Notes from the visit to the disaster-watch agency

They want an unmanned aircraft that stays over a region for weeks. Satellites pass too seldom, and crewed aircraft go home at night. What they ask for is a solar-powered fixed-wing drone for the stratosphere, for fire and flood watch, weather observation and radio relay. They would take two a year.

What it has to do:
- Carry 20 kg of payload and weigh no more than 150 kg in flight with it.
- Stay between 12 and 20 km for 30 days, day and night, near 36 degrees north. Summer is the season that counts. They would also like to fly in winter.
- Hold level flight at 30 km/h equivalent airspeed, so that it can circle over one site.
- Take gusts of 2.5 g with a safety factor of 1.5, and landings of 2 g.
- Work in air down to -70 C.
- Stay controllable after the loss of any one control-surface actuator or flight computer.

What it has to fit:
- The hangar takes a span of 30 m and not more.
- It goes to the airfield by road. No piece may be longer than 17 m once it is taken apart.
- It takes off from a towed cart, which stays on the ground, and lands on a hard, flat runway.
- Their camera must look straight down. It is 110 mm across and 110 mm tall, and is held from above by four M4 screws on a 60 mm square. Crews must be able to change it without disturbing the batteries or flight electronics.

How it is built, and by whom, is open.

The designer's answer:

**The night sets the size**

I start from lift. At 30 km/h the dynamic pressure is 0.5 x 1.225 x 8.33² = 42.5 Pa. A centre wing of 15.35 x 1.75 m and two panels that taper to 1.02 m give about 46 m². At 150 kg the lift coefficient is then 1,472 / (42.5 x 46) = 0.75, which leaves room for turns.

I estimate the drag at 56 N. True speed is about 26 m/s at 18 km and 16.5 m/s at 12 km, so thrust alone takes 1.5 and 0.9 kW. With losses and electronics I count 1.9 and 1.3 kW from the bus. A midsummer night of 9.5 hours costs 18 kWh at 18 km, but 12.4 at 12 km. So the aircraft stores height: it charges at 18 km, glides down after sunset and holds 12 km until morning.

Four battery modules of 3.6 kWh give 14.4 kWh, and six solar modules of 750 W charge them. More cells would not save the winter, because a night of over 14 hours needs more than 18 kWh even at 12 km. More batteries cost 10 kg a module, and I have no mass to spare.

**Thirty metres that come apart**

One parting joint in the middle would give two 15 m halves, but it would sit where the wing bends most, at an estimated 3.4 kN m for each g. I put two joints 7.7 m out instead. There a panel's lift less its weight, about 224 N a g at 3.2 m, makes only 0.7 kN m.

The centre spar is two carbon tubes of 160 mm, bonded for good on a ferrule in the middle, with a wall that falls from 1.6 to 1 mm toward the joints. The outer spars taper from 110 x 1 to 44 x 0.5 mm. Each slides into two aluminium sockets 214 mm apart, which see 0.7 x 3.75 / 0.214 = 12 kN each. The sockets are bored at 10 degrees, so the joint also makes the dihedral that the wing needs for roll stability. A straight wing would be simpler, but it would leave that to the autopilot and lay the tips near the ground.

A round spar in round sockets can turn, and the cross pin that keeps it in has only 1 mm walls to bear on. At cruise the section's pitching moment twists a panel with about 42.5 Pa x 9.6 m² x 1.41 m x 0.15 = 86 N m. An 8 mm pin 735 mm behind the spar takes it as 117 N, and I allow 500 N for gusts and aileron.

The 46 form ribs are trusses of 3 mm birch plywood with carbon caps of 5 x 0.5 mm. A solid web at the main spar carries the section's moment, which would otherwise bend the thin sticks. Polyester film covers them, 0.036 mm on top and 0.023 below.

**Balancing a long tail**

The stabiliser, 4.9 x 1.05 m, sits about 8.5 m behind the spar. At half that distance it would need twice the area. The boom tapers from 200 x 1.1 to 140 x 0.8 mm.

Batteries in the wing would relieve the spar. But 40 kg at 2.07 m ahead of it is what balances the tail. Moved to the spar, they would shift the balance back by 83 / 150 = 0.55 m, almost a third of the chord. They go in the nose pod, with the payload behind them. I estimate the balance at 28 percent of the chord with full payload and 35 with light instruments, against a neutral point near 58.

**Propellers and landing**

One propeller on the nose would blow over the air-data probe and leave no second drive. I use two of 2.1 m on pylons under the wing. Level flight at 18 km asks about 9 N m of each. A geared motor would be lighter, but its teeth would run for 30 days in thin, cold air. The motors therefore drive directly: 42 poles, 20 N m rated, 30 peak, up to 1,200 rpm. A 6005 bearing takes the thrust, about 28 N in cruise.

The steel rotor is shrunk on an aluminium drum with 0.08 mm of interference. Aluminium shrinks faster, and the grip is gone at -35 C. A key then carries the torque, and a clamp ring with six M4 screws holds the rotor.

The pylon is a carbon tube of 100 x 0.8 mm, pinned 460 mm ahead of the spar on raked hangers with a web. I expect its first sway above top speed.

Wheels would be carried for 30 days to be used once, so I land on a ski under the boom and a nose skid. A springy nylon skid under each pylon keeps the wing level. The blades must be parked level to land, because the motor axis is only 280 mm above the ground. A magnet on the shaft tells the inverter where they stand.

**Control by halves**

There are four ailerons, two elevators and two rudders, each with its own servo. Each computer works one aileron on each wing, one elevator, one rudder and one propeller.

| Surface | Needed in cruise | Servo and linkage | Available |
|---|---|---|---|
| Elevator | 9 N m | 7 N m x 35/14 | 17.5 N m |
| Rudder | 6.5 N m | 7 N m x 28/14 | 14 N m |
| Aileron | about 1.3 N m, scaled from the elevator by chord² and length | 4 N m x 21/14 | 6 N m |

The torque tubes, 15.88 x 0.8 mm, carry the elevator servo's peak of 27.5 N m away to both sides of the horn, so each side sees about 50 MPa. The horns are bonded as well as pinned, since a 3 mm pin alone would crush that wall at the peak. Three plastic bushes carry each segment, and only the middle one holds it endwise.

**What suits two aircraft a year**

Nothing here pays for a mould that makes thousands. Carbon tubes, propellers, stators and rotors, servos and batteries are bought. Wing ribs and bulkheads are laser-cut plywood, which needs closed outlines and flat parts. Edges are foam. Fittings are turned or milled, mostly from 7075-T6. Boxes, cowls, wing skids and tail skid are sintered nylon, the ski is acetal, the nose skid is ash, and the pod's ends are thermoformed polycarbonate.

Cold decides many joints. The avionics tray is 1,569 mm of aluminium on a carbon keel and shrinks 3.3 mm at -70 C, so it is bonded to one bulkhead and slides in three.

Wing cables run behind the main spar and tail cables inside the boom, with connectors at every joint that parts. Pulling the arming plug stops the drives; pulling the master plug leaves the bus dead, even in sunlight.

The spars are joined first, and hangers and ribs are threaded on. The root ribs bring their regulators with them. The harness follows while the frame is open, then edges, film and cells. The boom takes the pod, then the tail; wing, drives and panels join last. A servo can be changed through a film patch, but a whole control segment only by cutting its bonded hinge arms. The camera comes out through its own door, on a tray with four screws.

**Against the brief**

- Payload, 20 kg: the tray and its keel clamps are meant for it; to be tested under load.
- Flying mass, 150 kg: missed. I estimate 163 kg with full payload and harness. 13 kg, and whatever the thicker spar wall adds, must come out of drives, fittings and harness; if it can't, the agency must choose between at least 163 kg and at most 20 - 13 = 7 kg of payload.
- Span, 30 m: not shown. Half is 7,563 + 7,542 cos 10° + 49 sin 10° = 14,999 mm as drawn, but a panel that sags by only 0.1° on the ground adds 7,542 x sin 10° x 0.00175 = 2.3 mm. The tips must be shortened by the sag and the building tolerance, both still to be worked out.
- Road length, 17 m: met; the centre wing is about 15.5 m.
- 30 km/h: a lift coefficient of 0.82 at 163 kg; to be tested.
- 30 days at 12 to 20 km: to be tested in summer, but not as drawn. At 163 kg a day at 12 km takes about 24 x 1.3 x 163 / 150 = 34 kWh of the 35 I expect from the array, which leaves 1 kWh for charging losses and for gaining height. Mass must come out or cells be added, and the whole day be worked out before that flight. Missed in winter, which the agency would also like; the aircraft must be offered for summer only.
- Gusts, 2.5 x 1.5 = 3.75 g: missed at 163 kg. I expect the spar to buckle near 4 g, and the excess mass uses up that margin: 3.75 x 163 / 150 = 4.1 g. The centre spar and its ferrule, which alone joins the halves, need thicker, heavier walls inboard of the sockets, to be worked out for the true mass and tested. The sockets' thin sides, the root ribs' chords and the form ribs' noses are close too, and belong in that sum.
- Towed cart: missed, since the cart is still to be designed. It must carry the aircraft well over 0.77 m higher than its skids do, since the turning blades reach 1,050 - 280 = 770 mm below them.
- Landing at 2 g: to be tested, on hard ground only.
- -70 C: to be tested. The plastic ski wants to shrink about 5 mm between its legs, and round screw holes would give 1 mm at most. Its last screw, 526 mm behind the middle of the front leg, moves 526 x 0.00011 x 90 = 5.2 mm. The rear leg therefore has slots in which the screws can slide 6 mm forward, and 2 mm back, since a hot runway lengthens the ski by up to 2 mm. Washers bridge the slots, and the lock nuts on them are backed off a quarter turn so that the ski can slide.
- One failure: each servo and computer has a counterpart. Losing a computer also stops one propeller. To hold height at 163 kg the other must then give 2 x 9 x 163 / 150 = 19.6 N m, and more for the drag of the stopped blades, so its rated 20 N m may not be enough. The aircraft must then come down under control, which is what the brief asks; to be tested in flight. The stopped one's inverter must still be programmed to park it level unaided, by its own reading of the magnet, once its computer has been silent for a second; otherwise a blade would hit the runway. Both drives share one contactor, which the brief's rule does not cover; but if it fails, both propellers stop and neither can be parked. It needs a second one in parallel, which the arming plug also opens, so that either can feed both drives.
- Camera: met, on its 60 mm square over a 90 mm window. The aircraft must be raised for a change, because on its skids the pod is only 25 mm above the ground. The cart must serve as the stand for this, with locked wheels, straps and the payload door left free, and the arming plug must be out, because up there the propellers can turn.
- Pylon sway: to be confirmed by a ground vibration test.

The model that follows doesn't have the stronger spar with its sockets and ribs, the cart, the saving in mass, the shorter tips or the second contactor yet. These five hold up its release, and so do the energy sum for a summer day and the inverters' parking program.

design.py (build123d, millimetres) builds the pieces and their assembly, and ends with product, the parts list, where each made piece names the folder of its shop programs. Its other words: bodies: what moves as one, the first standing still; joins: how the copies of a body hold; joints: a tree, each at 0 in the pose drawn; loops: pins that close a linkage; cables: drawn only; order: each copy with the way it comes from, and how far; show: about six seconds of the product at work; yearly: how many are made in a year; spec: the ratings, loads, sizes and flows of such a product; drives: what moves each axis; tools: tool points with their payload. Part 1 of 5:

FILE: design.py
"""Stratospheric solar drone. x points forward, y to port; the origin lies under the middle of the main spar."""

import functools
import math

from build123d import *


# The shop doesn't laminate: spars, boom, keel, pylons, rib caps and propellers are bought in carbon/epoxy; the tubes come cut to length and drilled
# Sandwich panels, the sticks between the rib caps and the pod's barrel are thin birch plywood
# At 150 kg the frame is sized for 2.5 g in gusts, times a safety factor of 1.5, and for 2 g on landing; for the estimated 163 kg the centre spar, its ferrule, the sockets and the ribs near their limit are still to be worked out
SIDES = (1, -1)  # port, starboard
# Each large tube is measured, and the sleeves and rings that are bonded to it are cut to suit; rings slide on dry, and their glue is injected
# A glass ply in each bond line keeps aluminium off the carbon
GLUE, TUBE_GLUE = 0.1, 0.2  # bond lines: close, and on a large tube
UP = (Align.CENTER, Align.CENTER, Align.MIN)
DOWN = (Align.CENTER, Align.CENTER, Align.MAX)

# Heights: the aircraft rests on its ski, nose skid and wing skids, with the propellers parked level
BOOM_Z = 215
BOOM_DROP, PYLON_DROP = 240, 175  # below the main spar
SPAR_Z = BOOM_Z + BOOM_DROP
PYLON_Z = SPAR_Z - PYLON_DROP

# Wing section: a thickened SG6043 in percent of the chord, from the trailing edge over the top and back underneath
WING_SECTION = [(100, 0), (72, 7), (66, 8.2), (60, 9.1), (54, 9.75), (48, 10.2), (42, 10.5), (36, 10.6), (30, 10.5), (24, 10.1),
                (19, 9.45), (14, 8.4), (9, 6.9), (5, 5.1), (2, 3.1), (0.4, 1.3), (0, -0.1), (0.8, -1.2), (2.5, -1.6), (5, -1.65),
                (9, -1.4), (20, -0.65), (32, -0.1), (50, 0.55), (62, 0.9), (70, 0.9), (100, 0)]
SPAR_AT = (30, 5.2)  # the main spar's place in that section
WING_NOSE, WING_TOP_TO, WING_BOTTOM_FROM, SOLAR_TO = (10.5, 19.5), 11.5, 18.5, 10.5  # where covers end, counted in the section's corners
TIP_FILM_TO, RIB_NOSE = (12.8, 19.2), (14.5, 17.5)  # ahead of the latter a rib is solid
WING_BLEND, TIP_BLEND, TAIL_BLEND = 0.027, 0.01, 0.018  # how far the arcs reach from those corners, in chords
ROOT_CHORD, TIP_CHORD, TIP_AHEAD = 1750, 1020, 100
FILM, UNDER_FILM, TIP_FILM = 0.036, 0.023, 0.05  # polyester: over the wing, tail and control segments; under the wing; on the tips, by which it is handled
SHELL = 1.5  # foam of the leading edges
EDGE_CUT, EDGE_STRIP = 15, 55  # back and front of the trailing-edge strip, from where the two surfaces would meet
EDGE_GROOVE, BEDDING = (12, 5, 2), 0.03  # the strip takes the ribs' tongues: depth, mouth, floor; how far they press into its foam
WING_RIB, LOAD_RIB, ROOT_RIB, FOAM_RIB = 3, 4, 6, 8  # only the short ribs of stabiliser and fin are foam
STICKS, LOAD_STICKS, STICK_CELL, STICK_CORNER = (3, 3), (7, 6), 150, 1.5  # of a wing rib's truss: chords under the leading edge's shell; posts and diagonals
SPAR_WEB, DRAG_WEB = 30, 60  # widths of the web from a rib's chords to the ring of a spar, and of that in an outer panel's first rib
RIB_CAP, RIB_TAIL, LEAST_WINDOW = (5, 0.5), 85, 4  # carbon strip: width, thickness; a rib's solid tail; narrower windows stay shut
TAIL_BARS, RIB_CELL, RIB_CORNER = (14, 9), 165, 5  # of the ribs of tail and control segments
CABLE_X, CABLE_HOLE, SMALL_CABLE_HOLE = -120, 40, 20
BREATHER = 6  # lets the air out of closed rooms in the climb
ACCESS, ACCESS_LAP = (65, 160), 12  # an opening in the film at each servo, and the lap of its patch

# Centre wing
ROOT_Y, RIB_PITCH, BREAK_BAY, PYLON_BAY = 113, 540, 14, 6
RIB_Y = [ROOT_Y + k * RIB_PITCH for k in range(BREAK_BAY + 1)]
PYLON_Y, BREAK_Y = RIB_Y[PYLON_BAY], RIB_Y[-1] + LOAD_RIB / 2
# Tubes: diameter, wall. The centre spar's plies drop off toward the break
ROOT_SPAR, BREAK_SPAR, REAR_SPAR = (160, 1.6), (160, 1), (30, 0.5)
FERRULE, REAR_FERRULE = 400, 300  # bonded in the spars' halves where they meet
NOSE_PIECES = 15  # lengths of the centre wing's leading edge: each lies on two ribs or more
VENT = 24  # in the film, also for the panel pins
DRAG_PIN, DRAG_PIN_X, DRAG_PIN_DEPTH, DRAG_PLAY = (8, 40), -735, 20, 0.2
DRAG_SPIGOT, DRAG_FLANGE, DRAG_BOSS, DRAG_BUSH = 16, (44, 2), 26, 10  # of the pin's boss and bush; flange: diameter, thickness; their lengths
CONNECTOR, CONNECTOR_Z = (16, 24), -45  # joins the servo cables as an outer panel or the fin slides home
LOOM_LARGE, LOOM_SMALL, PYLON_SOCKET_X = 30, SMALL_CABLE_HOLE, -170  # holes for the screwed connectors at the other joints
LOOM_FLANGE, LOOM_NOSE, LOOM_BACK, LOOM_PLUG, SOCKET_PAD = (4, 3), 10, 16, 42, (46, 6)  # flange: rim, thickness; pad: diameter, thickness

# Outer panels, along their spar from where its axis crosses the centre spar's
DIHEDRAL = 10
PLUG_HALF, WEDGE_APEX, PANEL_GAP = 112, 120, 1  # from that crossing to the break; above the spar, where the faces of the break's wedge would meet
PANEL_Y = BREAK_Y - PLUG_HALF
LEAN = math.radians(DIHEDRAL)
WEDGE_FACE = PLUG_HALF * math.cos(LEAN) + WEDGE_APEX * math.sin(LEAN)
SPAR_RISE = PLUG_HALF * math.sin(LEAN) + WEDGE_APEX * (1 - math.cos(LEAN))  # of the outer spar above the middle of its root section
WEDGE_RIM, WEDGE_HOLES, WEDGE_PLAY = 20, (DRAG_PIN_X, -600, -460, -305, -140, 160, 300), 5
JOINT_FACE = WEDGE_FACE + LOAD_RIB
OUTER_ROOT, OUTER_PITCH, OUTER_BAYS = JOINT_FACE + PANEL_GAP + LOAD_RIB / 2, 579, 12
OUTER_RIB_Y = [OUTER_ROOT + k * OUTER_PITCH for k in range(OUTER_BAYS + 1)]
OUTER_SPAR, OUTER_SPAR_END, SPAR_BUTT, SPAR_TAPER = (110, 1), (44, 0.5), -124, 160  # from there it tapers evenly to its end
SOCKET_WIDTH, SOCKET_PLAY, SOCKET_HOLES = 10, 0.2, (60, 24, range(30, 151, 30))  # holes: radius, diameter, angles
SOCKET_Y = PLUG_HALF - SOCKET_WIDTH / 2
SPAR_NOSE, SPAR_RING_BORE = (12, 8, 2), 80  # nose: length, lead-in, wall
PANEL_PIN, WASHER = (10, 5), (15, 5.3, 1)  # pin: diameter, thread
RING = 12  # plywood rings that keep tubes round
AILERON_RIBS = (1, 8)

# Raked tips, from the last rib; x is counted from the trailing edge
RAKE, RAKE_CONE = 454, 360  # the films lie on a cone that would have this chord at the end
BOW_NOSE, BOW_FILM, BOW_LAND = (1018, 300, 112), (950, 640, 88), 30  # parabolas: at the root, fall along the first tangent, at the end; the films' lap
TIP_RIB_Y = (WING_RIB / 2, 160, 300)
TIP_SPAR, TIP_SPARS, TIP_SPAR_Z, TIP_SPAR_SEAT = (8, 0.5), (-150, -430), -30, 20  # x from the main spar; how deep they lie in the bow

# Solar modules
MODULE_BAYS, MODULES = 3, 3
MODULE_PITCH = MODULE_BAYS * RIB_PITCH
BACKING, CELLS, CELL_MARGIN = 1, 0.4, 50
CELL_GRID, CELL_GAP, CELL_TAB = (10, 12), 10, 14
SOLAR_FROM, SOLAR_LEAD = 60, (-260, 10)  # from the trailing edge; x and size of the hole for the leads
ANTENNA_X, ANTENNA, ANTENNA_STEM, SHELF = -145, (100, 34), (24, 24), (90, 70)  # shelf: width, height above the spar

# Boom, hangers and pylons
FRONT_BOOM, REAR_BOOM, BOOM_FRONT, BOOM_REAR = (200, 1.1), (140, 0.8), 750, -9120
BOOM_TAPER = (-850, -8400)  # one even taper, between parallel seats under wing and stabiliser
BOOM_HANGER, PYLON_HANGER = 8, 6
BOOM_PIN, PYLON_PIN, SADDLE_PIN = (16, 8), (12, 6), (12, 6)  # diameter, thread
# On its spar the pylon first sways above the motor's top speed
PYLON, PYLON_REAR, PYLON_AHEAD = (100, 0.8), -830, 460  # the front hangers are raked forward to a pin under the leading edge
PYLON_BAR, PYLON_WEB, PYLON_NOTCH = 10, 1.2, (40, 47)  # the web's notch for the tube: from the eye, radius
HANGER_RIM = 7
WING_SKID_X, WING_SKID, WING_SKID_SEAT = 0, (28, 16, 8), (70, 70, 3)  # under each pylon; leg: width, thickness at root and foot; seat: length, width, wall
WING_SKID_RAKE, WING_SKID_BLENDS = 45, (50, 8)  # of the leg from upright; radii ahead of its root and behind it
PYLON_HALF = PYLON[0] / 2 + 2
BOOM_HALF = ROOT_Y - ROOT_RIB / 2 - BOOM_HANGER
DOUBLER_WALL, BOOM_DOUBLER, PYLON_DOUBLER, SADDLE_DOUBLER = 2 - TUBE_GLUE, 60, 30, 30  # sleeves round the cross pins
TAIL_END, TAIL_SLEEVE = -9250, 180  # a sleeve of that wall laps over the boom's end, and carries the fin's socket
GROMMET, SMALL_GROMMET = (30, 24, 37, 2.2, 2), (20, 15, 25, 2, 3)  # hole, bore, flange, its thickness, groove
BOOM_PORTS, TAIL_PORT = (-300, -380, -460), -8640
SOCKET_DOUBLER, SOCKET_LAP, SOCKET_ARC = 1.2, 60, 90  # over the ports: thickness, beyond the outer two, degrees
PYLON_PORT = -650  # near the rear pin, where the tube is hardly bent
BLADE_ANTENNA_X, BLADE_ANTENNA, BLADE_BASE, BLADE_STEM = 200, (56, 8, 70), (84, 26, 4), (12, 12)  # the transponder's, under the boom

# Tail: NACA 0010 and 0012
TAIL_STATIONS = (28, 22, 16, 11, 7, 3.5, 1.2)  # percent of the chord
TAIL_NOSE_FROM, TAIL_FILM_TO = 2.5, 3.5
TAIL_SPAR, STAB_CABLE_X, FIN_CABLE_X = (60, 0.5), 125, 255
STAB_CHORD, STAB_THICK, STAB_HINGE, STAB_X, STAB_RISE = 1050, 10, 420, -8300, 150
FIN_CHORD, FIN_THICK, FIN_HINGE, FIN_X, FIN_RISE = 1180, 12, 495, -8900, 84
FIN_HEIGHT, FIN_BAYS = 2400, 6
TAIL_CONE, TAIL_CAP_LAP = (50, 40), 10  # cone: length, radius at its end
SADDLE_HALF, SADDLE, SADDLE_PITCH, SADDLE_EYE = REAR_BOOM[0] / 2 + 2, 5, 110, 10  # inside the cheeks, their thickness, between the pins, half a leg's width
STAB_ROOT, STAB_TIP, STAB_BAYS = SADDLE_HALF + SADDLE + FOAM_RIB / 2, 2446, 5
COMPASS, COMPASS_SEAT, COMPASS_Y = (36, 30, 12), (44, 70, 4.5), 18  # two lie on the boom under the stabiliser, far from the drives' currents
FIN_SOCKET, FIN_PLAY, FIN_FOOT = 64, 0.2, 96  # the spar's foot lies below the boom's axis
FIN_LINER, FIN_LINER_LENGTH = (58.74, 3), 30  # tube of 2 5/16 inch
TAIL_STUD, TAIL_STUD_Z, STUD_THREAD = (6, 82), -82, 10
TAIL_SKID = 130

# Control segments, in a frame on the hinge line: x forward, y along it
AILERON_CHORD, ELEVATOR_CHORD, ELEVATOR_NOSE, RUDDER_CHORD, RUDDER_NOSE = 260, 640, 49, 695, 66
AILERON_RANGE, ELEVATOR_RANGE, RUDDER_RANGE = 15, 20, 25
TORQUE_TUBE, FLAP_RIB, NOSE_LAP, DRIVE_GAP = (15.88, 0.8), 2, 30, 26  # the tubes' ends stay open, so that they breathe and drain
HUB_SLEEVE, HUB_DISC = (19, 12), (36, 1.5)  # of a rib hub: diameter, length
HINGE_GAP, WEB, COVE_CAP = 5, 5, (14, 1.5)  # cap: width, thickness
ARM_LENGTH, ARM, ARM_BAR, ARM_EYE, ARM_RIM, ARM_PLAY = 190, 8, 3, 13, 3.5, 2
BUSH_BORE, BUSH_OD, BUSH_LENGTH, BUSH_FLANGE = 16.06, 18, 12, (24, 1)
SERVO_X, SERVO_NOSE, SERVO_BOSS, SERVO_ARM, SERVO_SPEED = 130, 13, 14, 14, 90
SERVOS = {"Servo": ((54, 26, 62), 4, 7), "Tail servo": ((58, 30, 78), 7, 11)}  # case, rated and peak N m
# A full throw in cruise asks 9 N m of an elevator and 6.5 of a rudder, about half of what their servos give through the horns
SERVO_SHAFT, SERVO_FLATS, SERVO_HUB = 8, 6, (6, 1.5)  # hub: thickness, web
SERVO_HOLES = [(x, y) for x in (-37, 9) for y in (-9, 9)]
HORN_RADIUS, ELEVATOR_HORN, RUDDER_HORN, HORN_HUB, HORN_LUG, END_PLAY = 21, 35, 28, 12, 4.5, 0.2
HORN_Y, HORN_HOLE = ARM / 2 + BUSH_FLANGE[1] + END_PLAY, 3.1
LINK_FACE = HORN_Y + ARM
ROD_END_BALL, ROD_END_WIDTH, ROD_END_HEAD, ROD_END_EYE, ROD_END_REACH, ROD_END_THREAD = 7.94, 6, 12, 4.5, 27, 15
PUSHROD, PUSHROD_DEPTH = (6, 92), 10
TUBE_COLLAR = (22, 6)

# Propeller drive, along its own z from the back of the motor cup
MOTOR_X, MOTOR_TORQUE, MOTOR_PEAK, MOTOR_RPM, MOTOR_WATTS, MOTOR_AMPS = 845, 20, 30, 1200, 2500, (34, 51)  # amperes: rated, peak
STATOR_OD, STATOR_ID, STACK, END_TURNS, SLOTS, POLES, AIR_GAP, ROTOR_BORE = 180, 146, 35, 7.5, 36, 42, 0.6, 128
STATOR_SEAT, LEAD_RADIUS, LEAD_ANGLES, LEAD, LEAD_HOLE = 18, 81.5, (170, 180, 190), 4.5, 6
CUP_OD, CUP_LENGTH, CUP_FLOOR, CUP_BOSS = 185, 65, 5, (46, 6)
FRONT_BEARING, REAR_BEARING = (25, 32, 47, 12), (25, 28.8, 37, 7)  # bore, inner ring, outside, width: 6005 and 6805
WAVE_SPRING = 1.5
FLANGE_OD, TIE_CIRCLE, BELL_PLATE, BELL_BOSS = 202, 193, 4, (54, 15)
MOTOR_VENTS = (8, 61, 25)  # count, radius, diameter
MOUNT_FLANGE, MOUNT_ID, MOUNT_CONE, MOUNT_SOCKET, MOUNT_VENT = 8, 174, (-40, -74), (-78, -134), 18
SHAFT_ENDS, DRUM_HOLES, HUB_PIN, HUB_SLOT = (-7, 139), (6, 42, 38), (5, 111), 8
HUB_FLANGE, HUB_PILOT, PROP_FACE, PROP_CIRCLE = (82, 10), (36, 147), 93, 62
PROP_HUB, CRUSH_PLATE, SPINNER_SEAT = 70, 8, 8
DRIVE_PIN, DRIVE_PIN_ANGLES, DRUM_LENGTH = (8, 30), (30, 210), 22
ROTOR_KEY, KEYWAY_DEPTHS = (4, 16), (2.5, 1.8)  # DIN 6885 A: square, length; in the drum and in the rotor
ROTOR_CLAMP, ROTOR_CLAMP_LIP, ROTOR_CLAMP_PILOT = (134, 102), 3, 4  # outside, inside
ROTOR_SCREW_CIRCLE, ROTOR_THREAD = 114, (4, 12)
# radius, chord, thickness, blade angle, squareness, how far it has become an aerofoil
BLADE = [(0, 96, 78, 0, 0.35, 0), (50, 96, 77, 0, 0.35, 0), (100, 88, 58, 9, 0.2, 0.2), (150, 82, 38, 26, 0.08, 0.5), (200, 82, 28, 37, 0, 0.8),
         (250, 86, 23, 41, 0, 1), (400, 106, 17, 35.5, 0, 1), (550, 128, 14, 28.5, 0, 1), (700, 128, 11.5, 23.5, 0, 1), (850, 106, 9, 20.5, 0, 1),
         (950, 80, 7, 19, 0, 1), (1000, 62, 6, 18.5, 0, 1), (1050, 36, 5, 18, 0, 1)]
BLADE_STEP = 50
NACELLE_RADIUS, COVER_WALL = 105, 1.2
COWL_REAR, COWL_OUTLET, COWL_FULL, COWL_FRONT, COWL_SEAT = -145, 58, 25, 74, 103
SPINNER_BASE, SPINNER_LENGTH, SPINNER_SLOT = 77, 150, 100
INVERTER, INVERTER_HOLES, INVERTER_GAP, PHASE_HOLE = 156, 68, 10, 3.5

# Pod, about the boom's axis
POD_RADIUS, POD_FORMED, POD_ROLLED, POD_SEAM = 189, 0.8, 0.8, 0.25  # the radius is the inner one
POD_REAR, POD_TAIL, POD_NOSE, POD_FRONT, POD_NECK = 545, 1000, 2560, 2870, 45
PROBE_CONE, PROBE_TIP, PROBE = (2845, 3210, 15), 3290, 12
KEEL, KEEL_REAR = (100, 1.2), 300
KEEL_PORTS = (75, 34, (55, 90, 125, 235, 270, 305))  # radius, diameter, angles
BULKHEAD, RAIL, INSERT_PILOT = 9, (12, 44), 6
BATTERY, PLUG, SLEEVE, SLEEVE_Y = (71, 171, 460), 20, (90, 190, 9, 12), 107  # sleeve: width, height, wall, corner
SLEEVE_LENGTH = 3 * PLUG + 2 * BATTERY[2]
LINER, BATTERY_WARMTH = 8, 10  # foam inside the skin of the battery bays; deg C of the modules' thermostats
# The batteries lie in front and the payload behind them: as drawn the aircraft balances at 35 percent of the chord, with 20 kg of payload at 28
BULKHEAD_X = [POD_NOSE - k * (SLEEVE_LENGTH - BULKHEAD) / 2 for k in (2, 1, 0)]
FRAME_REAR, FRAME_FRONT = POD_TAIL - BULKHEAD / 2, POD_NOSE + BULKHEAD / 2
STRAP, STRAP_Y, STRAP_Z = (30, 240, 3), 90, 108
TRAY, TRAY_Z, WINDOW_TOP, STANDOFF = (90, 12, 1), 60, 166, (4.2, 8)  # tray: width, lip, thickness
TRAY_NOSE, TRAY_PLAY = (3.5, 6), 0.5  # of the bulkheads, over the tray's lips: reach, height; play beside and above the lips
HATCH_SCREW_X, DOOR_SCREW_X, RAIL_HOLE_Z, PITOT_X, PITOT_STEM = (1060, 1540, 2020, 2500), (1100, 1490), 10, 2400, 6
WEATHER_X, WEATHER_STEM, WEATHER_PROBE, WEATHER_REACH = 2270, 10, (20, 70), 120  # it stands out beyond the port pitot tube
ARMING_BACK, ARMING_ANGLE, ARMING_HOLE = 170, 315, 16  # arming and master sockets, behind the middle of each battery bay
PAYLOAD_X, PAYLOAD_TRAY, PAYLOAD_DROP, CLAMP, CLAMP_PITCH, PAYLOAD_HOLES = 1300, (280, 130, 3), 62, 8, 240, 30
CAMERA, CAMERA_WINDOW = (110, 110), 90
SKI, SKI_X, SKI_TIP, SKI_LEG_X, SKI_BOLT_X = (760, 70, 6), -400, (150, 25, 40), (-150, -650), 26  # tip: radius, angle, straight
SKI_LEG, SKI_FOOT, FORMER_BORE = (80, 3), (56, 6), 166  # leg: length, wall; foot: width, thickness
SKI_SLIDE = (6, 2)  # of the ski's screws in the rear leg: forward in the cold, back on a hot runway
POD_CLEAR = BOOM_Z - POD_RADIUS - POD_ROLLED
NOSE_SKID, NOSE_SKID_WIDTH = [(-25, 0), (-25, 10), (25, 10), (400, POD_CLEAR), (495, POD_CLEAR), (525, 5), (525, 0)], 24  # ahead of its screw, below the skin

# Boards and bought units
BUS_VOLTS, MODULE_VOLTS, MODULE_WATTS = 80, 60, 750
BOARD, TERMINAL_HEIGHT = 1.6, 6  # the terminals take bolted cable lugs
REGULATOR, REGULATOR_X, REGULATOR_GAP = (150, 84), (-260, -435, -610), 10
POWER_BOARD, POWER_BOARD_X, POWER_COLUMNS = (330, 80), 1180, 4
COMPUTER, COMPUTER_X, COMPUTER_PAD = (110, 72), (1725, 1850), 4
BOX_HEIGHT, BOX_WALL, COMPUTER_BAY, REGULATOR_BAY = 19, 1.2, (86, 13), (23, 44)  # the sockets stand outside the boxes, in bays
BOARD_HOLE, BOARD_INSET, EAR = 3.2, 5, 7
PLUG_ROW = 28  # sockets stand in two rows along a board
UNITS = {"Contactor": ((56, 54, 58), [1400]), "Converter": ((70, 62, 18), [1500, 1605]), "Radio": ((90, 64, 24), [1980]),
         "Transponder": ((70, 48, 18), [2120]), "Air data unit": ((80, 60, 30), [2230]), "Weather unit": ((170, 78, 76), [2400])}

CLEARANCE = {3: 3.4, 4: 4.5, 5: 5.5, 6: 6.6, 8: 9, 12: 13}
PITCH = {3: 0.5, 4: 0.7, 5: 0.8, 6: 1, 8: 1.25}


# ---------------------------------------------------------------- places and outlines

def frame(origin, z=(0, 0, 1), x=None):
    return Plane(origin, x_dir=x, z_dir=z).location


def spot(place, x=0, y=0, z=0):
    return (place * Pos(x, y, z)).position


def way(place, x, y, z):
    return spot(place, x, y, z) - place.position


def spaced(first, last, count):
    return [first + (last - first) * k / (count - 1) for k in range(count)]


def polar(radius, angle):
    return radius * math.cos(math.radians(angle)), radius * math.sin(math.radians(angle))


def left_of(d):
    return Vector(-d.Y, d.X)


def turning(corners, k):
    """The ways into and out of corner k, and the angle between them; to the right is positive."""
    a, b = (corners[k] - corners[k - 1]).normalized(), (corners[k + 1] - corners[k]).normalized()
    return a, b, math.atan2(b.cross(a).Z, a.dot(b))


def rounding(corners, longest):
    """A radius for each corner, so large that the arcs nearly meet."""
    reach = [min(0.45 * (corners[k] - corners[j]).length for j in (k - 1, k + 1)) for k in range(1, len(corners) - 1)]
    return [0, *(min(r, longest) / math.tan(abs(turning(corners, k)[2]) / 2) for k, r in enumerate(reach, 1)), 0]


def contour(corners, radii, start, end, out=0):
    """A clockwise run of straights and arcs, moved outward by out: its first point, three for each arc, its last point."""
    def between(s):
        k = min(int(s), len(corners) - 2)
        side = corners[k + 1] - corners[k]
        return corners[k] + side * (s - k) + left_of(side.normalized()) * out

    points = [between(start)]
    for k in range(int(start) + 1, math.ceil(end)):
        a, b, angle = turning(corners, k)
        radius = math.copysign(radii[k], angle)
        centre = corners[k] - a * (radius * math.tan(angle / 2)) - left_of(a) * radius
        points += [centre + left_of(d) * (radius + out) for d in (a, (a + b).normalized(), b)]
    return [*points, between(end)]


def outline(*runs):
    """The face inside several contours, joined by straight lines."""
    edges, last = [], runs[-1][-1]
    for run in runs:
        if (run[0] - last).length > 1e-6:
            edges.append(Edge.make_line(last, run[0]))
        for k in range(0, len(run) - 1, 3):
            edges.append(Edge.make_line(run[k], run[k + 1]))
            if k + 3 < len(run):
                edges.append(Edge.make_three_point_arc(*run[k + 1:k + 4]))
        last = run[-1]
    return Face(Wire(edges))


GROOVE = [(EDGE_STRIP - back, side * width / 2) for back, width, side in ((0, EDGE_GROOVE[1], -1), (EDGE_GROOVE[0], EDGE_GROOVE[2], -1), (EDGE_GROOVE[0], EDGE_GROOVE[2], 1), (0, EDGE_GROOVE[1], 1))]


class Panel:
    """A flying surface along y, straight between its root and tip sections."""

    def __init__(self, root, tip, y0, y1, blend):
        self.root, self.tip, self.y0, self.y1, self.last = root, tip, y0, y1, len(root) - 1
        self.radii = rounding(tip, blend)

    def corners(self, y):
        return [a + (b - a) * ((y - self.y0) / (self.y1 - self.y0)) for a, b in zip(self.root, self.tip)]

    def corner(self, k, y):
        return Vector(self.corners(y)[k].X, y, self.corners(y)[k].Y)

    def run(self, y, start, end, out=0):
        return contour(self.corners(y), self.radii, start, end, out)

    def heights(self, y, x):
        """Underside and top at x."""
        corners = self.corners(y)
        found = [a.Y + (b.Y - a.Y) * (x - a.X) / (b.X - a.X) for a, b in zip(corners, corners[1:]) if (a.X - x) * (b.X - x) <= 0 and a.X != b.X]
        return min(found), max(found)

    def skin(self, y, x):
        """Underside and top at x, on the rounded section."""
        edges = outline(self.run(y, 0.1, self.last - 0.1)).outer_wire().order_edges()
        points = [edge @ share for edge in edges for share in spaced(0, 1, 9)]
        found = [a.Y + (b.Y - a.Y) * (x - a.X) / (b.X - a.X) for a, b in zip(points, points[1:]) if (a.X - x) * (b.X - x) <= 0 and a.X != b.X]
        return min(found), max(found)

    @functools.cached_property
    def edge(self):
        """The trailing edge's frame (x forward between the two surfaces) and half the angle between them."""
        origin = self.corner(0, self.y0)
        along = (self.corner(0, self.y1) - origin).normalized()
        top, bottom = [(d - along * d.dot(along)).normalized() for d in (self.corner(k, self.y0) - origin for k in (1, -2))]
        return Plane(origin, x_dir=top + bottom, z_dir=(top + bottom).cross(along)), math.acos(top.dot(bottom)) / 2

    def ahead(self, y, distance):
        """Where top and underside lie so far ahead of the trailing edge."""
        back, top, bottom = (self.edge[0].to_local_coords(self.corner(k, y)).X for k in (0, 1, -2))
        return (distance - back) / (top - back), self.last - (distance - back) / (bottom - back)

    def crossing(self, y, distance, up=0):
        """Where a line so far ahead of the trailing edge crosses the station y."""
        origin, along = self.edge[0].from_local_coords((distance, 0, up)), self.edge[0].y_dir
        return origin + along * ((y - origin.Y) / along.Y)

    def tongue(self, y):
        """A rib's tail, where it enters the trailing-edge strip."""
        return [Vector(p.X, p.Z) for x, z in GROOVE for p in [self.crossing(y, x - BEDDING, z)]]


def wing_corners(chord, ahead=0, up=0):
    return [Vector((SPAR_AT[0] - x) * chord / 100 + ahead, (z - SPAR_AT[1]) * chord / 100 + up) for x, z in WING_SECTION]


def tail_panel(chord, thick, hinge, nose):
    """The fixed part of a tail surface, about its hinge line."""
    def half(x):
        return 5 * thick * (0.2969 * x ** 0.5 - 0.126 * x - 0.3516 * x ** 2 + 0.2843 * x ** 3 - 0.1015 * x ** 4)

    stations = [100 * (hinge - nose - HINGE_GAP) / chord, *TAIL_STATIONS]
    top = [Vector(hinge - x * chord / 100, half(x / 100) * chord / 100) for x in stations] + [Vector(hinge, 0.00075 * thick * chord)]
    corners = top + [Vector(p.X, -p.Y) for p in reversed(top)]
    return Panel(corners, corners, 0, 1, TAIL_BLEND * chord)


CENTRE = Panel(wing_corners(ROOT_CHORD), wing_corners(ROOT_CHORD), 0, BREAK_Y, WING_BLEND * ROOT_CHORD)
OUTER = Panel(wing_corners(ROOT_CHORD, up=-SPAR_RISE), wing_corners(TIP_CHORD, TIP_AHEAD), OUTER_RIB_Y[0], OUTER_RIB_Y[-1], WING_BLEND * TIP_CHORD)
STAB = tail_panel(STAB_CHORD, STAB_THICK, STAB_HINGE, ELEVATOR_NOSE)
FIN = tail_panel(FIN_CHORD, FIN_THICK, FIN_HINGE, RUDDER_NOSE)
REAR_AHEAD = AILERON_CHORD + ARM_LENGTH  # the rear spar, from the trailing edge
REAR_X, _, REAR_Z = CENTRE.crossing(0, REAR_AHEAD)
OUTER_ENDS = (OUTER_RIB_Y[0] - LOAD_RIB / 2, OUTER_RIB_Y[-1] + LOAD_RIB / 2)
TIP_END = OUTER.corners(OUTER_ENDS[1] + RAKE)[0] - wing_corners(RAKE_CONE)[0]
TIP = Panel(OUTER.corners(OUTER_ENDS[1]), wing_corners(RAKE_CONE, TIP_END.X, TIP_END.Y), 0, RAKE, TIP_BLEND * RAKE_CONE)
DRAG_Z, PLUG_Z = REAR_Z - SPAR_RISE, CONNECTOR_Z - SPAR_RISE  # of drag pin and connector in an outer panel
PYLON_RIB_Y = (PYLON_Y - PYLON_HALF - PYLON_HANGER - LOAD_RIB / 2, PYLON_Y + PYLON_HALF + PYLON_HANGER + LOAD_RIB / 2)
INNER_FILM = (ROOT_Y - ROOT_RIB / 2, PYLON_RIB_Y[0] + LOAD_RIB / 2)
MID_FILM = (PYLON_RIB_Y[1] - LOAD_RIB / 2, BREAK_Y)
SOLAR_END = ROOT_Y + MODULES * MODULE_PITCH
MODULE_Y = [ROOT_Y + (k + 0.5) * MODULE_PITCH for k in range(MODULES)]


def bow_x(curve, y):
    """Where one of a tip's curves crosses the station y."""
    (root, fall, end), share = curve, y / RAKE
    return TIP.corners(y)[0].X + root - fall * share - (root - fall - end) * share ** 2


def along_edge(y, distance):
    return OUTER.edge[0].to_local_coords(OUTER.crossing(y, distance)).Y


# The two ailerons of a side fill the room between two full ribs; each needs SEGMENT_END beyond its covered length
SEGMENT_END = ARM_PLAY + ARM + FOAM_RIB / 2
AILERON_ROOM = (along_edge(OUTER_RIB_Y[AILERON_RIBS[0]] + WING_RIB / 2, REAR_AHEAD + REAR_SPAR[0]), along_edge(OUTER_RIB_Y[AILERON_RIBS[1]] - WING_RIB / 2, 0))


class Flap:
    """One kind of control segment: a round nose on the hinge line and two flat sides."""

    def __init__(self, chord, nose, length, bays, travel, horn=HORN_RADIUS, servo="Servo"):
        self.chord, self.nose, self.length, self.travel, self.horn, self.servo = chord, nose, length, travel, horn, servo
        self.half = math.asin(nose / chord)
        self.bay = length / 2 - DRIVE_GAP
        self.ribs = [side * y for side in SIDES for y in spaced(DRIVE_GAP + FLAP_RIB / 2, (length - FLAP_RIB) / 2, bays + 1)]
        self.arm_y = length / 2 + ARM_PLAY + ARM / 2
        self.access = nose + HINGE_GAP + WEB + ACCESS_LAP + 4 + ACCESS[0] / 2  # from the hinge line to the middle of the servo's opening

    def side(self, back, out=0):
        """A point of the upper side, so far behind the nose's round."""
        return Vector(-math.sin(self.half), math.cos(self.half)) * (self.nose + out) - Vector(math.cos(self.half), math.sin(self.half)) * back

    def back_to(self, ahead):
        return self.chord * math.cos(self.half) - ahead / math.cos(self.half)

    def nose_run(self, out):
        a, b = self.side(NOSE_LAP, out), self.side(0, out)
        return [a, b, Vector(self.nose + out, 0), Vector(b.X, -b.Y), Vector(a.X, -a.Y)]


AILERON = Flap(AILERON_CHORD, AILERON_CHORD * math.sin(OUTER.edge[1]), math.floor((AILERON_ROOM[1] - AILERON_ROOM[0]) / 2 - 2 * SEGMENT_END), 3, AILERON_RANGE)
ELEVATOR = Flap(ELEVATOR_CHORD, ELEVATOR_NOSE, STAB_TIP - STAB_ROOT - 2 * SEGMENT_END, 3, ELEVATOR_RANGE, ELEVATOR_HORN, "Tail servo")
RUDDER = Flap(RUDDER_CHORD, RUDDER_NOSE, FIN_HEIGHT / 2 - 2 * SEGMENT_END, 2, RUDDER_RANGE, RUDDER_HORN, "Tail servo")
AILERON_Y = [sum(AILERON_ROOM) / 2 + side * (AILERON.length / 2 + SEGMENT_END) for side in (-1, 1)]
NOTCH = (AILERON_ROOM[0] + SEGMENT_END - HINGE_GAP, AILERON_ROOM[1] - SEGMENT_END + HINGE_GAP, AILERON_CHORD + AILERON.nose + HINGE_GAP)
OUTER_EDGES = [(along_edge(OUTER_ENDS[0], EDGE_STRIP), AILERON_ROOM[0]), (AILERON_ROOM[1], along_edge(OUTER_ENDS[1] + RAKE, EDGE_CUT))]
AILERON_SPAR = (along_edge(OUTER_ENDS[0] + 2, REAR_AHEAD), along_edge(OUTER_RIB_Y[AILERON_RIBS[1]] + 20, REAR_AHEAD))
AILERON_ACCESS = [Pos(AILERON_CHORD + AILERON.access, y, -(AILERON_CHORD + AILERON.access) * math.tan(AILERON.half)) for y in AILERON_Y]  # from the trailing edge


class Cove:
    """The rear wall of a fixed surface, about the hinge line of its first segment. span: from end rib to end rib; half, slope: of the surfaces at the wall's back."""

    def __init__(self, flap, spar, segments, span, half, slope):
        self.flap, self.ring, self.segments, self.half, self.slope = flap, spar[0] + 2 * (GLUE + ARM_RIM), segments, half, slope
        self.back, self.length, self.middle = flap.nose + HINGE_GAP, math.floor(10 * (span[1] - span[0]) + 0.01) / 10, sum(span) / 2


def tail_cove(flap, panel, count):
    pitch, side = flap.length + 2 * SEGMENT_END, panel.root[1] - panel.root[0]
    return Cove(flap, TAIL_SPAR, [k * pitch for k in range(count)], (-(pitch + FOAM_RIB) / 2, (count - 0.5) * pitch + FOAM_RIB / 2), panel.root[0].Y, math.atan2(side.Y, side.X))


COVE_ENDS = (along_edge(OUTER_RIB_Y[AILERON_RIBS[0]] + WING_RIB / 2, NOTCH[2] + WEB), along_edge(OUTER_RIB_Y[AILERON_RIBS[1]] - WING_RIB / 2, NOTCH[2]))
COVES = {"Aileron": Cove(AILERON, REAR_SPAR, [y - AILERON_Y[0] for y in AILERON_Y], [y - AILERON_Y[0] for y in COVE_ENDS], NOTCH[2] * math.tan(AILERON.half), AILERON.half),
         "Elevator": tail_cove(ELEVATOR, STAB, 1), "Rudder": tail_cove(RUDDER, FIN, 2)}
STAB_SPAR_X, FIN_SPAR_X = STAB_X - STAB_HINGE + ARM_LENGTH, FIN_X - FIN_HINGE + ARM_LENGTH
FIN_PLUG_X, FIN_SEAT = FIN_X - FIN_HINGE + FIN_CABLE_X, FIN_RISE - FOAM_RIB / 2


# ---------------------------------------------------------------- stock shapes

def tube(stations, holes=(), ports=()):
    """Along z through stations (z, diameter, wall). holes: (z, diameter, axis) through both walls; ports: (z, diameter, side) in the wall toward +x or -x."""
    diameter = max(station[1] for station in stations)
    with BuildPart() as part:
        revolve(turned(*[(outside / 2, z) for z, outside, _ in stations], *[(outside / 2 - wall, z) for z, outside, wall in reversed(stations)]), Axis.Z)
        for z, hole, axis in holes:
            with Locations(frame((0, 0, z), axis)):
                Cylinder(hole / 2, 2 * diameter, mode=Mode.SUBTRACT)
        for z, hole, side in ports:
            with Locations(frame((0, 0, z), (side, 0, 0))):
                Cylinder(hole / 2, diameter, align=UP, mode=Mode.SUBTRACT)
    return part.part


def straight(size, length):
    return [(0, *size), (length, *size)]


def bore(size):
    return size[0] - 2 * size[1]


def turned(*profile):
    """Half a section (radius, z) for revolving about z."""
    return Plane.XZ * Face(Wire.make_polygon(profile))


def tapped(thread, depth):
    """A blind tapped hole that goes down from z = 0."""
    core = (thread - PITCH[thread]) / 2
    floor = -depth - 3 * PITCH[thread]
    return Solid.revolve(turned((0, 0), (thread / 2, 0), (thread / 2, -depth), (core, -depth), (core, floor), (0, floor - 0.6 * core)), 360, Axis.Z)


def plate(length, width, thickness, corner=0, holes=(), hole=0):
    with BuildPart() as part:
        with BuildSketch():
            if corner:
                RectangleRounded(length, width, corner)
            else:
                Rectangle(length, width)
            if holes:
                with Locations(*holes):
                    Circle(hole / 2, mode=Mode.SUBTRACT)
        extrude(amount=thickness)
    return part.part


class Cover:
    """Sheet laid over part of a panel, from inner to outer off its surface.
    ends(y) says where it starts and stops round the section; holes (x, y, diameter) and the servos' openings are upright; notch is the ailerons' room; curve is a tip film's front edge."""

    def __init__(self, panel, span, ends, inner, outer, holes=(), openings=(), notch=None, curve=None):
        self.panel, self.span, self.ends, self.inner, self.outer = panel, span, ends, inner, outer
        self.holes, self.openings, self.notch, self.curve = holes, openings, notch, curve

    def section(self, y):
        runs = [self.panel.run(y, *self.ends(y), out) for out in (self.outer, self.inner)]
        return Plane.XZ.offset(-y) * outline(runs[0], runs[1][::-1])


def covering(cover, side=1):
    with BuildPart() as part:
        if cover.panel in (OUTER, TIP):
            loft([cover.section(y) for y in cover.span], ruled=True)
        else:
            extrude(cover.section(cover.span[0]), amount=cover.span[1] - cover.span[0], dir=(0, 1, 0))
        for x, y, diameter in cover.holes:
            with Locations((x, y, 0)):
                Cylinder(diameter / 2, ROOT_CHORD, mode=Mode.SUBTRACT)
        if cover.openings:
            with BuildSketch():
                with Locations(*cover.openings):
                    SlotOverall(ACCESS[1], ACCESS[0], rotation=90)
            extrude(amount=ROOT_CHORD / 2, both=True, mode=Mode.SUBTRACT)
        if cover.notch:
            start, end, depth = cover.notch
            with Locations(cover.panel.edge[0].location * Pos(0, (start + end) / 2, 0)):
                Box(2 * depth, end - start, depth, mode=Mode.SUBTRACT)
        if cover.curve:
            with BuildSketch():
                with BuildLine():
                    start, end = [Vector(bow_x(cover.curve, y), y) for y in (-1, RAKE + 1)]
                    Bezier(start, 2 * Vector(bow_x(cover.curve, RAKE / 2), RAKE / 2) - (start + end) / 2, end)
                    Polyline(start, (TIP_CHORD, start.Y), (TIP_CHORD, end.Y), end)
                make_face()
            extrude(amount=TIP_CHORD / 2, both=True, mode=Mode.SUBTRACT)
        if side < 0:
            mirror(about=Plane.XZ, mode=Mode.REPLACE)
    return part.part


def top_of(panel, back=EDGE_CUT, front=WING_TOP_TO):
    return lambda y: (panel.ahead(y, back)[0], front)


def bottom_of(panel, back=EDGE_CUT, front=WING_BOTTOM_FROM):
    return lambda y: (front, panel.ahead(y, back)[1])


def about_zero(span):
    return (span[0] - span[1]) / 2, (span[1] - span[0]) / 2


def tail_nose(panel):
    return TAIL_NOSE_FROM, panel.last - TAIL_NOSE_FROM


STAB_HALF = STAB_TIP + FOAM_RIB / 2
PATCH, PATCH_ENDS = [size + 2 * ACCESS_LAP for size in ACCESS], (0.1, 1.5)
SWEEP = math.degrees(math.atan2(OUTER.edge[0].y_dir.X, OUTER.edge[0].y_dir.Y))
AILERON_OPENINGS = [Location((at.X, at.Y), -SWEEP) for place in AILERON_ACCESS for at in [spot(OUTER.edge[0].location * place)]]
COVERS = {
    "Root top film": Cover(CENTRE, (-ROOT_Y, ROOT_Y), top_of(CENTRE), 0, FILM, [(ANTENNA_X, 0, ANTENNA_STEM[0] + 2)]),
    "Inner top film": Cover(CENTRE, about_zero((ROOT_Y, SOLAR_END)), top_of(CENTRE), 0, FILM, [(SOLAR_LEAD[0], y - MODULE_Y[1], SOLAR_LEAD[1]) for y in MODULE_Y]),
    "Mid top film": Cover(CENTRE, (SOLAR_END, BREAK_Y), top_of(CENTRE), 0, FILM, [(0, BREAK_Y - PLUG_HALF, VENT)]),
    "Inner bottom film": Cover(CENTRE, about_zero(INNER_FILM), bottom_of(CENTRE), 0, UNDER_FILM),
    "Mid bottom film": Cover(CENTRE, about_zero(MID_FILM), bottom_of(CENTRE), 0, UNDER_FILM, [(0, side * (about_zero(MID_FILM)[1] - PLUG_HALF), VENT) for side in SIDES]),
    "Centre leading edge": Cover(CENTRE, about_zero((0, 2 * BREAK_Y / NOSE_PIECES)), lambda y: WING_NOSE, -SHELL, 0),
    "Outer top film": Cover(OUTER, OUTER_ENDS, top_of(OUTER), 0, FILM, notch=NOTCH),
    "Outer bottom film": Cover(OUTER, OUTER_ENDS, bottom_of(OUTER), 0, UNDER_FILM, openings=AILERON_OPENINGS, notch=NOTCH),
    "Outer leading edge": Cover(OUTER, OUTER_ENDS, lambda y: WING_NOSE, -SHELL, 0),
    "Tip top film": Cover(TIP, (0, RAKE), top_of(TIP, front=TIP_FILM_TO[0]), 0, TIP_FILM, curve=BOW_FILM),
    "Tip bottom film": Cover(TIP, (0, RAKE), bottom_of(TIP, front=TIP_FILM_TO[1]), 0, TIP_FILM, curve=BOW_FILM),
    "Solar backing": Cover(CENTRE, about_zero((0, MODULE_PITCH - 4)), top_of(CENTRE, SOLAR_FROM, SOLAR_TO), FILM, FILM + BACKING, [(SOLAR_LEAD[0], 0, SOLAR_LEAD[1])]),
    "Stabiliser top film": Cover(STAB, (-STAB_HALF, STAB_HALF), lambda y: (0, TAIL_FILM_TO), 0, FILM),
    "Stabiliser bottom film": Cover(STAB, about_zero((STAB_ROOT - FOAM_RIB / 2, STAB_HALF)), lambda y: (STAB.last - TAIL_FILM_TO, STAB.last), 0, FILM,
                                    openings=[Pos(ELEVATOR.access, 0)]),
    "Stabiliser patch": Cover(STAB, about_zero((0, PATCH[1])), lambda y: (STAB.last - PATCH_ENDS[1], STAB.last - PATCH_ENDS[0]), FILM, 2 * FILM),
    "Stabiliser leading edge": Cover(STAB, about_zero((0, STAB_HALF)), lambda y: tail_nose(STAB), -SHELL, 0),
    "Fin film": Cover(FIN, about_zero((0, FIN_HEIGHT + FOAM_RIB)), lambda y: (0, TAIL_FILM_TO), 0, FILM, openings=[Pos(RUDDER.access, side * FIN_HEIGHT / 4) for side in SIDES]),
    "Fin patch": Cover(FIN, about_zero((0, PATCH[1])), lambda y: PATCH_ENDS, FILM, 2 * FILM),
    "Fin leading edge": Cover(FIN, about_zero((0, FIN_HEIGHT + FOAM_RIB)), lambda y: tail_nose(FIN), -SHELL, 0),
}


def make_cover(name, side=1):
    """Films, patches, leading-edge shells and solar backings."""
    return covering(COVERS[name], side)


def make_aileron_patch():
    return plate(*PATCH, FILM, 2 * ACCESS_LAP)

def truss(heights, spans):
    """Triangular windows with round corners, between the posts and diagonals of a rib of the tail."""
    windows, (cap, web) = [], TAIL_BARS
    for start, end in spans:
        posts, far, rim = spaced(start, end, max(round((end - start) / RIB_CELL), 1) + 1), int(start > 0), cap - web / 2
        for pair in zip(posts, posts[1:]):
            low, high = [Vector(x, heights(x)[0] + rim) for x in pair], [Vector(x, heights(x)[1] - rim) for x in pair]
            for a, b, c in ((low[0], low[1], high[far]), (low[1 - far], high[1], high[0])):
                sides = [(b - c).length, (c - a).length, (a - b).length]
                centre = (a * sides[0] + b * sides[1] + c * sides[2]) / sum(sides)
                radius = (b - a).cross(c - a).Z / sum(sides)
                if radius > web / 2 + RIB_CORNER + 2:
                    window = Face(Wire.make_polygon([centre + (p - centre) * (1 - web / 2 / radius) for p in (a, b, c)]))
                    windows.append(window.fillet_2d(RIB_CORNER, window.vertices()))
    return windows


def rib_runs(panel, y, ends, nose, inset=0):
    """A rib's outline, rebated at the nose for its shell."""
    return panel.run(y, ends[0], nose[0], -inset), panel.run(y, *nose, -SHELL), panel.run(y, nose[1], ends[1], -inset)


def stick_windows(panel, y, back, front, holes, sticks, solid):
    """What is open between the chords, posts and diagonals of a wing rib and the rings round its holes.
    The diagonals rise away from the spar, so that lift pulls them; four spokes take that lift to the spar's ring."""
    depth, stick, ends = sticks[0] + SHELL, sticks[1], panel.ahead(y, back)
    room = outline(panel.run(y, ends[0], RIB_NOSE[0], -depth), panel.run(y, RIB_NOSE[1], ends[1], -depth))
    box = room.bounding_box()
    front = min(front - stick, box.max.X)
    nodes = [box.min.X, *sorted({x for x, _, _, _, braced in holes if braced}), front]
    posts = [x for a, b in zip(nodes, nodes[1:]) for x in spaced(a, b, max(round((b - a) / STICK_CELL), 1) + 1)[:-1]] + [front]
    with BuildSketch() as sketch:
        add(room)
        with Locations(*[(x, 0) for x in {*posts[1:-1], *(hole[0] for hole in holes)}]):
            Rectangle(stick, ROOT_CHORD, mode=Mode.SUBTRACT)
        for pair in zip(posts, posts[1:]):
            near, far = sorted(pair, key=abs)
            spar, (low, high) = [Vector(x, z) for x, z, *_ in holes if x == near == 0], panel.heights(y, far)
            start = spar[0] if spar else Vector(near, panel.heights(y, near)[0] + depth)
            for end in [Vector(far, high - depth), Vector(far, low + depth)][:1 + len(spar)]:
                SlotCenterPoint((start + end) / 2, end, stick, mode=Mode.SUBTRACT)
        for x, z, diameter, rim, _ in holes:
            with Locations((x, z)):
                Circle(diameter / 2 + rim, mode=Mode.SUBTRACT)
        for start, end in (*solid, (front, front + ROOT_CHORD)):
            with Locations(((start + end) / 2, 0)):
                Rectangle(end - start, ROOT_CHORD, mode=Mode.SUBTRACT)
    wires = [face.outer_wire() for face in sketch.faces() if 2 * face.area > LEAST_WINDOW * face.outer_wire().length]
    return [Face(wire.offset_2d(-STICK_CORNER).offset_2d(STICK_CORNER)) for wire in wires]


def stick_rib(panel, y, thickness, shape, holes, back=RIB_TAIL, front=ROOT_CHORD, solid=(), plain=()):
    """x forward, y up. holes: (x, z, diameter, rim, whether diagonals meet there); plain ones lie in a solid stretch."""
    windows = stick_windows(panel, y, back, front, holes, STICKS if thickness == WING_RIB else LOAD_STICKS, solid)
    with BuildPart() as part:
        with BuildSketch():
            add(shape)
            add(windows, mode=Mode.SUBTRACT)
            for x, z, diameter, *_ in (*holes, *plain):
                with Locations((x, z)):
                    Circle(diameter / 2, mode=Mode.SUBTRACT)
            with Locations((front, 0)):
                Rectangle(ROOT_CHORD, ROOT_CHORD, align=(Align.MIN, Align.CENTER), mode=Mode.SUBTRACT)
        extrude(amount=thickness / 2, both=True)
    return part.part


def tongued(panel, y, inset=0):
    """A whole rib's outline, with its tongue in the trailing-edge strip."""
    return outline(*rib_runs(panel, y, panel.ahead(y, EDGE_STRIP - BEDDING), WING_NOSE, inset), *[[corner] for corner in panel.tongue(y)])


def edge_strip(half, length):
    """Along y, about its middle; the film on both sides stiffens the foam."""
    back, front = EDGE_CUT * math.tan(half), EDGE_STRIP * math.tan(half)
    with BuildPart() as part:
        with BuildSketch(Plane.XZ):
            Polygon((EDGE_CUT, -back), (EDGE_STRIP, -front), *GROOVE, (EDGE_STRIP, front), (EDGE_CUT, back), align=None)
        extrude(amount=length / 2, both=True)
    return part.part


def tapered(near, far, length):
    """The four corners between two circles on the x axis."""
    angle = 90 + math.degrees(math.asin((far - near) / length))
    (x0, y0), (x1, y1) = polar(near, angle), polar(far, angle)
    return [(x0, -y0), (length + x1, -y1), (length + x1, y1), (x0, y0)]


def strut(eye, eye_bore, ring_bore, length, thickness, bar, rim, solid=None, holes=()):
    """A plate with an eye at the origin, a ring for a spar on the x axis and a window between them."""
    ring = ring_bore / 2 + rim
    with BuildSketch() as window:
        Polygon(*tapered(eye - bar, ring - bar, length), align=None)
        Circle(eye + 1, mode=Mode.SUBTRACT)
        with Locations((length, 0)):
            Circle(ring, mode=Mode.SUBTRACT)
        if solid:
            with Locations((solid, 0)):
                Rectangle(length, length, align=(Align.MIN, Align.CENTER), mode=Mode.SUBTRACT)
        fillet(window.vertices(), 3.5)
    with BuildPart() as part:
        with BuildSketch():
            Polygon(*tapered(eye, ring, length), align=None)
            for x, radius in ((0, eye), (length, ring)):
                with Locations((x, 0)):
                    Circle(radius)
            add(window.sketch, mode=Mode.SUBTRACT)
            for x, y, diameter in ((0, 0, eye_bore), (length, 0, ring_bore), *holes):
                with Locations((x, y)):
                    Circle(diameter / 2, mode=Mode.SUBTRACT)
        extrude(amount=thickness / 2, both=True)
    return part.part


def ring(outside, inside, holes=()):
    with BuildPart() as part:
        with BuildSketch():
            Circle(bore(outside) / 2 - TUBE_GLUE)
            Circle(inside / 2, mode=Mode.SUBTRACT)
            for x, y, diameter in holes:
                with Locations((x, y)):
                    Circle(diameter / 2, mode=Mode.SUBTRACT)
        extrude(amount=RING)
    return part.part


# ---------------------------------------------------------------- wing

FIN_BORE, FIN_PORT = (FIN_SPAR_X - TAIL_END, FIN_SOCKET + 2 * GLUE, (1, 0, 0)), (FIN_PLUG_X - TAIL_END, CONNECTOR[0] + 2 * GLUE, 1)
STUD_HOLE = (FIN_FOOT + TAIL_STUD_Z, TAIL_STUD[0], (0, 1, 0))  # reamed, so that the fin can't turn
PYLON_PINS, SADDLE_PINS = (PYLON_AHEAD, REAR_X), [STAB_SPAR_X + side * SADDLE_PITCH / 2 for side in SIDES]
BOW_BACK = (BOW_FILM[0] - BOW_LAND, BOW_FILM[1], BOW_FILM[2] - BOW_LAND)
TIP_SPAR_ENDS = [next(y for y in range(RAKE) if bow_x(BOW_BACK, y) < x) + TIP_SPAR_SEAT for x in TIP_SPARS]
CARBON_TUBES = {  # stations, holes through both walls, holes in one
    "Centre spar": ([(0, *ROOT_SPAR), (FERRULE / 2, *ROOT_SPAR), (PANEL_Y - PLUG_HALF, *BREAK_SPAR), (BREAK_Y, *BREAK_SPAR)], [(PANEL_Y, PANEL_PIN[0] + GLUE, (0, 1, 0))], []),
    "Spar ferrule": (straight((bore(ROOT_SPAR) - 2 * TUBE_GLUE, ROOT_SPAR[1]), FERRULE), [], []),
    "Outer spar": ([(SPAR_BUTT, *OUTER_SPAR), (SPAR_TAPER, *OUTER_SPAR), (OUTER_ENDS[1], *OUTER_SPAR_END)], [(0, PANEL_PIN[0] + GLUE, (0, -math.cos(LEAN), math.sin(LEAN)))], []),
    "Centre rear spar": (straight(REAR_SPAR, BREAK_Y), [], []),
    "Rear ferrule": (straight((bore(REAR_SPAR) - 2 * GLUE, 1), REAR_FERRULE), [], []),
    "Aileron spar": (straight(REAR_SPAR, round(AILERON_SPAR[1] - AILERON_SPAR[0])), [], []),
    **{f"{name} tip spar": (straight(TIP_SPAR, LOAD_RIB + end), [], []) for name, end in zip(("Front", "Rear"), TIP_SPAR_ENDS)},
    "Tail boom": ([(BOOM_REAR, *REAR_BOOM), (BOOM_TAPER[1], *REAR_BOOM), (BOOM_TAPER[0], *FRONT_BOOM), (BOOM_FRONT, *FRONT_BOOM)],
                  [(x, pin[0] + GLUE, (0, 1, 0)) for pin, xs in ((BOOM_PIN, (0, REAR_X)), (SADDLE_PIN, SADDLE_PINS)) for x in xs],
                  [*((x, LOOM_LARGE, 1) for x in BOOM_PORTS), (BLADE_ANTENNA_X, BLADE_STEM[0] + 2 * GLUE, -1), (TAIL_PORT, GROMMET[0], 1)]),
    "Keel": (straight(KEEL, FRAME_FRONT - KEEL_REAR), [], []),
    "Pylon": (straight(PYLON, MOTOR_X + MOUNT_SOCKET[0] - PYLON_REAR), [(x - PYLON_REAR, PYLON_PIN[0] + GLUE, (0, 1, 0)) for x in PYLON_PINS], [(PYLON_PORT - PYLON_REAR, SMALL_GROMMET[0], 1)]),
    "Stabiliser spar": (straight(TAIL_SPAR, 2 * STAB_HALF), [], []),
    "Fin spar": (straight(TAIL_SPAR, FIN_FOOT + FIN_RISE + FIN_HEIGHT + FOAM_RIB / 2), [STUD_HOLE], []),
}
TUBES = {  # of aluminium: size, length, holes through both walls, holes in one
    "Boom doubler": ((2 * BOOM_HALF, DOUBLER_WALL), BOOM_DOUBLER, [(BOOM_DOUBLER / 2, BOOM_PIN[0] + GLUE, (0, 1, 0))], []),
    "Pylon doubler": ((2 * PYLON_HALF, DOUBLER_WALL), PYLON_DOUBLER, [(PYLON_DOUBLER / 2, PYLON_PIN[0] + GLUE, (0, 1, 0))], []),
    "Saddle doubler": ((2 * SADDLE_HALF, DOUBLER_WALL), SADDLE_DOUBLER, [(SADDLE_DOUBLER / 2, SADDLE_PIN[0] + GLUE, (0, 1, 0))], []),
    "Tail sleeve": ((2 * SADDLE_HALF, DOUBLER_WALL), TAIL_SLEEVE, [FIN_BORE], [FIN_PORT]),
    "Fin liner": (FIN_LINER, FIN_LINER_LENGTH, [STUD_HOLE], []),
    **{f"{name} torque tube": (TORQUE_TUBE, flap.length + 2 * SEGMENT_END - 2, [(flap.length / 2 + SEGMENT_END - 1 + HORN_Y + ARM / 2, 3, (1, 0, 0))], [])
       for name, flap in (("Aileron", AILERON), ("Elevator", ELEVATOR), ("Rudder", RUDDER))},
}


def make_tube(name):
    """Sleeves and torque tubes."""
    size, length, holes, ports = TUBES[name]
    return tube(straight(size, length), holes, ports)


def make_carbon_tube(name):
    """Spars, boom, keel and pylons."""
    return tube(*CARBON_TUBES[name])


def board_holes(size, columns=2):
    return [(x, side * (size[1] / 2 - BOARD_INSET)) for x in spaced(BOARD_INSET - size[0] / 2, size[0] / 2 - BOARD_INSET, columns) for side in SIDES]


def regulator_z(x):
    return round(sum(CENTRE.heights(0, x)) / 2)


def web_at(x, width):
    """A solid stretch from chord to chord, which passes a moment between the rib and the spar at x."""
    return x - width / 2, x + width / 2


def centre_rib(thickness, rim, holes=(), **more):
    inset = RIB_CAP[1] * (thickness == WING_RIB)
    seats = [(0, 0, ROOT_SPAR[0] + 2 * TUBE_GLUE, rim, True), (REAR_X, REAR_Z, REAR_SPAR[0] + 2 * TUBE_GLUE, rim, True), (CABLE_X, 0, CABLE_HOLE, STICKS[1], True)]
    return stick_rib(CENTRE, 0, thickness, tongued(CENTRE, 0, inset), [*seats, *holes], **more)


def make_centre_rib():
    return centre_rib(WING_RIB, STICKS[0], solid=[web_at(0, SPAR_WEB)])


def make_load_rib():
    """Stands beside a pylon's hangers, or ends the centre wing."""
    rim = LOAD_STICKS[0]
    return centre_rib(LOAD_RIB, HANGER_RIM, [(CABLE_X, CONNECTOR_Z, CONNECTOR[0] + 2 * GLUE, rim, False), (PYLON_SOCKET_X, CONNECTOR_Z, LOOM_LARGE, rim, False)])


def make_root_rib():
    """Carries three solar regulators, each over a window."""
    windows = [(x, regulator_z(x), 110) for x in REGULATOR_X]
    screws = [(x + u, regulator_z(x) + v, CLEARANCE[3]) for x in REGULATOR_X for u, v in board_holes(REGULATOR)]
    reach = REGULATOR[0] / 2 + LOAD_STICKS[0]
    return centre_rib(ROOT_RIB, HANGER_RIM, solid=[(REGULATOR_X[-1] - reach, REGULATOR_X[0] + reach)], plain=windows + screws)


def joint_holes(drop, drag):
    """For the drag pin's fitting and the connector, in the two ribs that face each other at the break."""
    return [(DRAG_PIN_X, REAR_Z - drop, DRAG_SPIGOT + 2 * drag, (DRAG_FLANGE[0] - DRAG_SPIGOT) / 2, False), (CABLE_X, CONNECTOR_Z - drop, CONNECTOR[0] + 2 * GLUE, LOAD_STICKS[0], False)]


def make_joint_rib():
    """Bonded on the wedge, square to the outer panel"""
    holes = [(0, SPAR_RISE, OUTER_SPAR[0] + 2 * PANEL_GAP, HANGER_RIM, True), *joint_holes(0, GLUE)]
    return stick_rib(CENTRE, 0, LOAD_RIB, outline(CENTRE.run(0, *CENTRE.ahead(0, EDGE_CUT))), holes)


def wedge_section():
    """Outline and holes of the wedge, from the line where its faces would meet."""
    corners = [Vector(p.X, (p.Y - WEDGE_APEX) * math.cos(LEAN / 2)) for p in CENTRE.root]
    panel = Panel(corners, corners, 0, 1, WING_BLEND * ROOT_CHORD)
    holes = [(x, round((low + high) / 2), round(high - low) - 2 * WEDGE_RIM) for x in WEDGE_HOLES for low, high in [panel.heights(0, x)]]
    return outline(panel.run(0, *CENTRE.ahead(0, EDGE_CUT))), [*holes, (0, round(SPAR_RISE) - WEDGE_APEX, OUTER_SPAR[0] + 2 * WEDGE_PLAY)]


def make_break_wedge():
    """Turns the end of the centre wing up to the dihedral. x forward, y up."""
    shape, holes = wedge_section()
    with BuildPart() as part:
        with BuildSketch():
            add(shape)
            for x, y, diameter in holes:
                with Locations((x, y)):
                    Circle(diameter / 2, mode=Mode.SUBTRACT)
        extrude(amount=WEDGE_APEX / 2, both=True)
        for side in SIDES:
            split(bisect_by=Plane((0, 0, 0), z_dir=(0, math.sin(LEAN / 2), side * math.cos(LEAN / 2))), keep=Keep.BOTTOM)
    return part.part


def outer_rib_thickness(k):
    return LOAD_RIB if k in (0, OUTER_BAYS) else WING_RIB
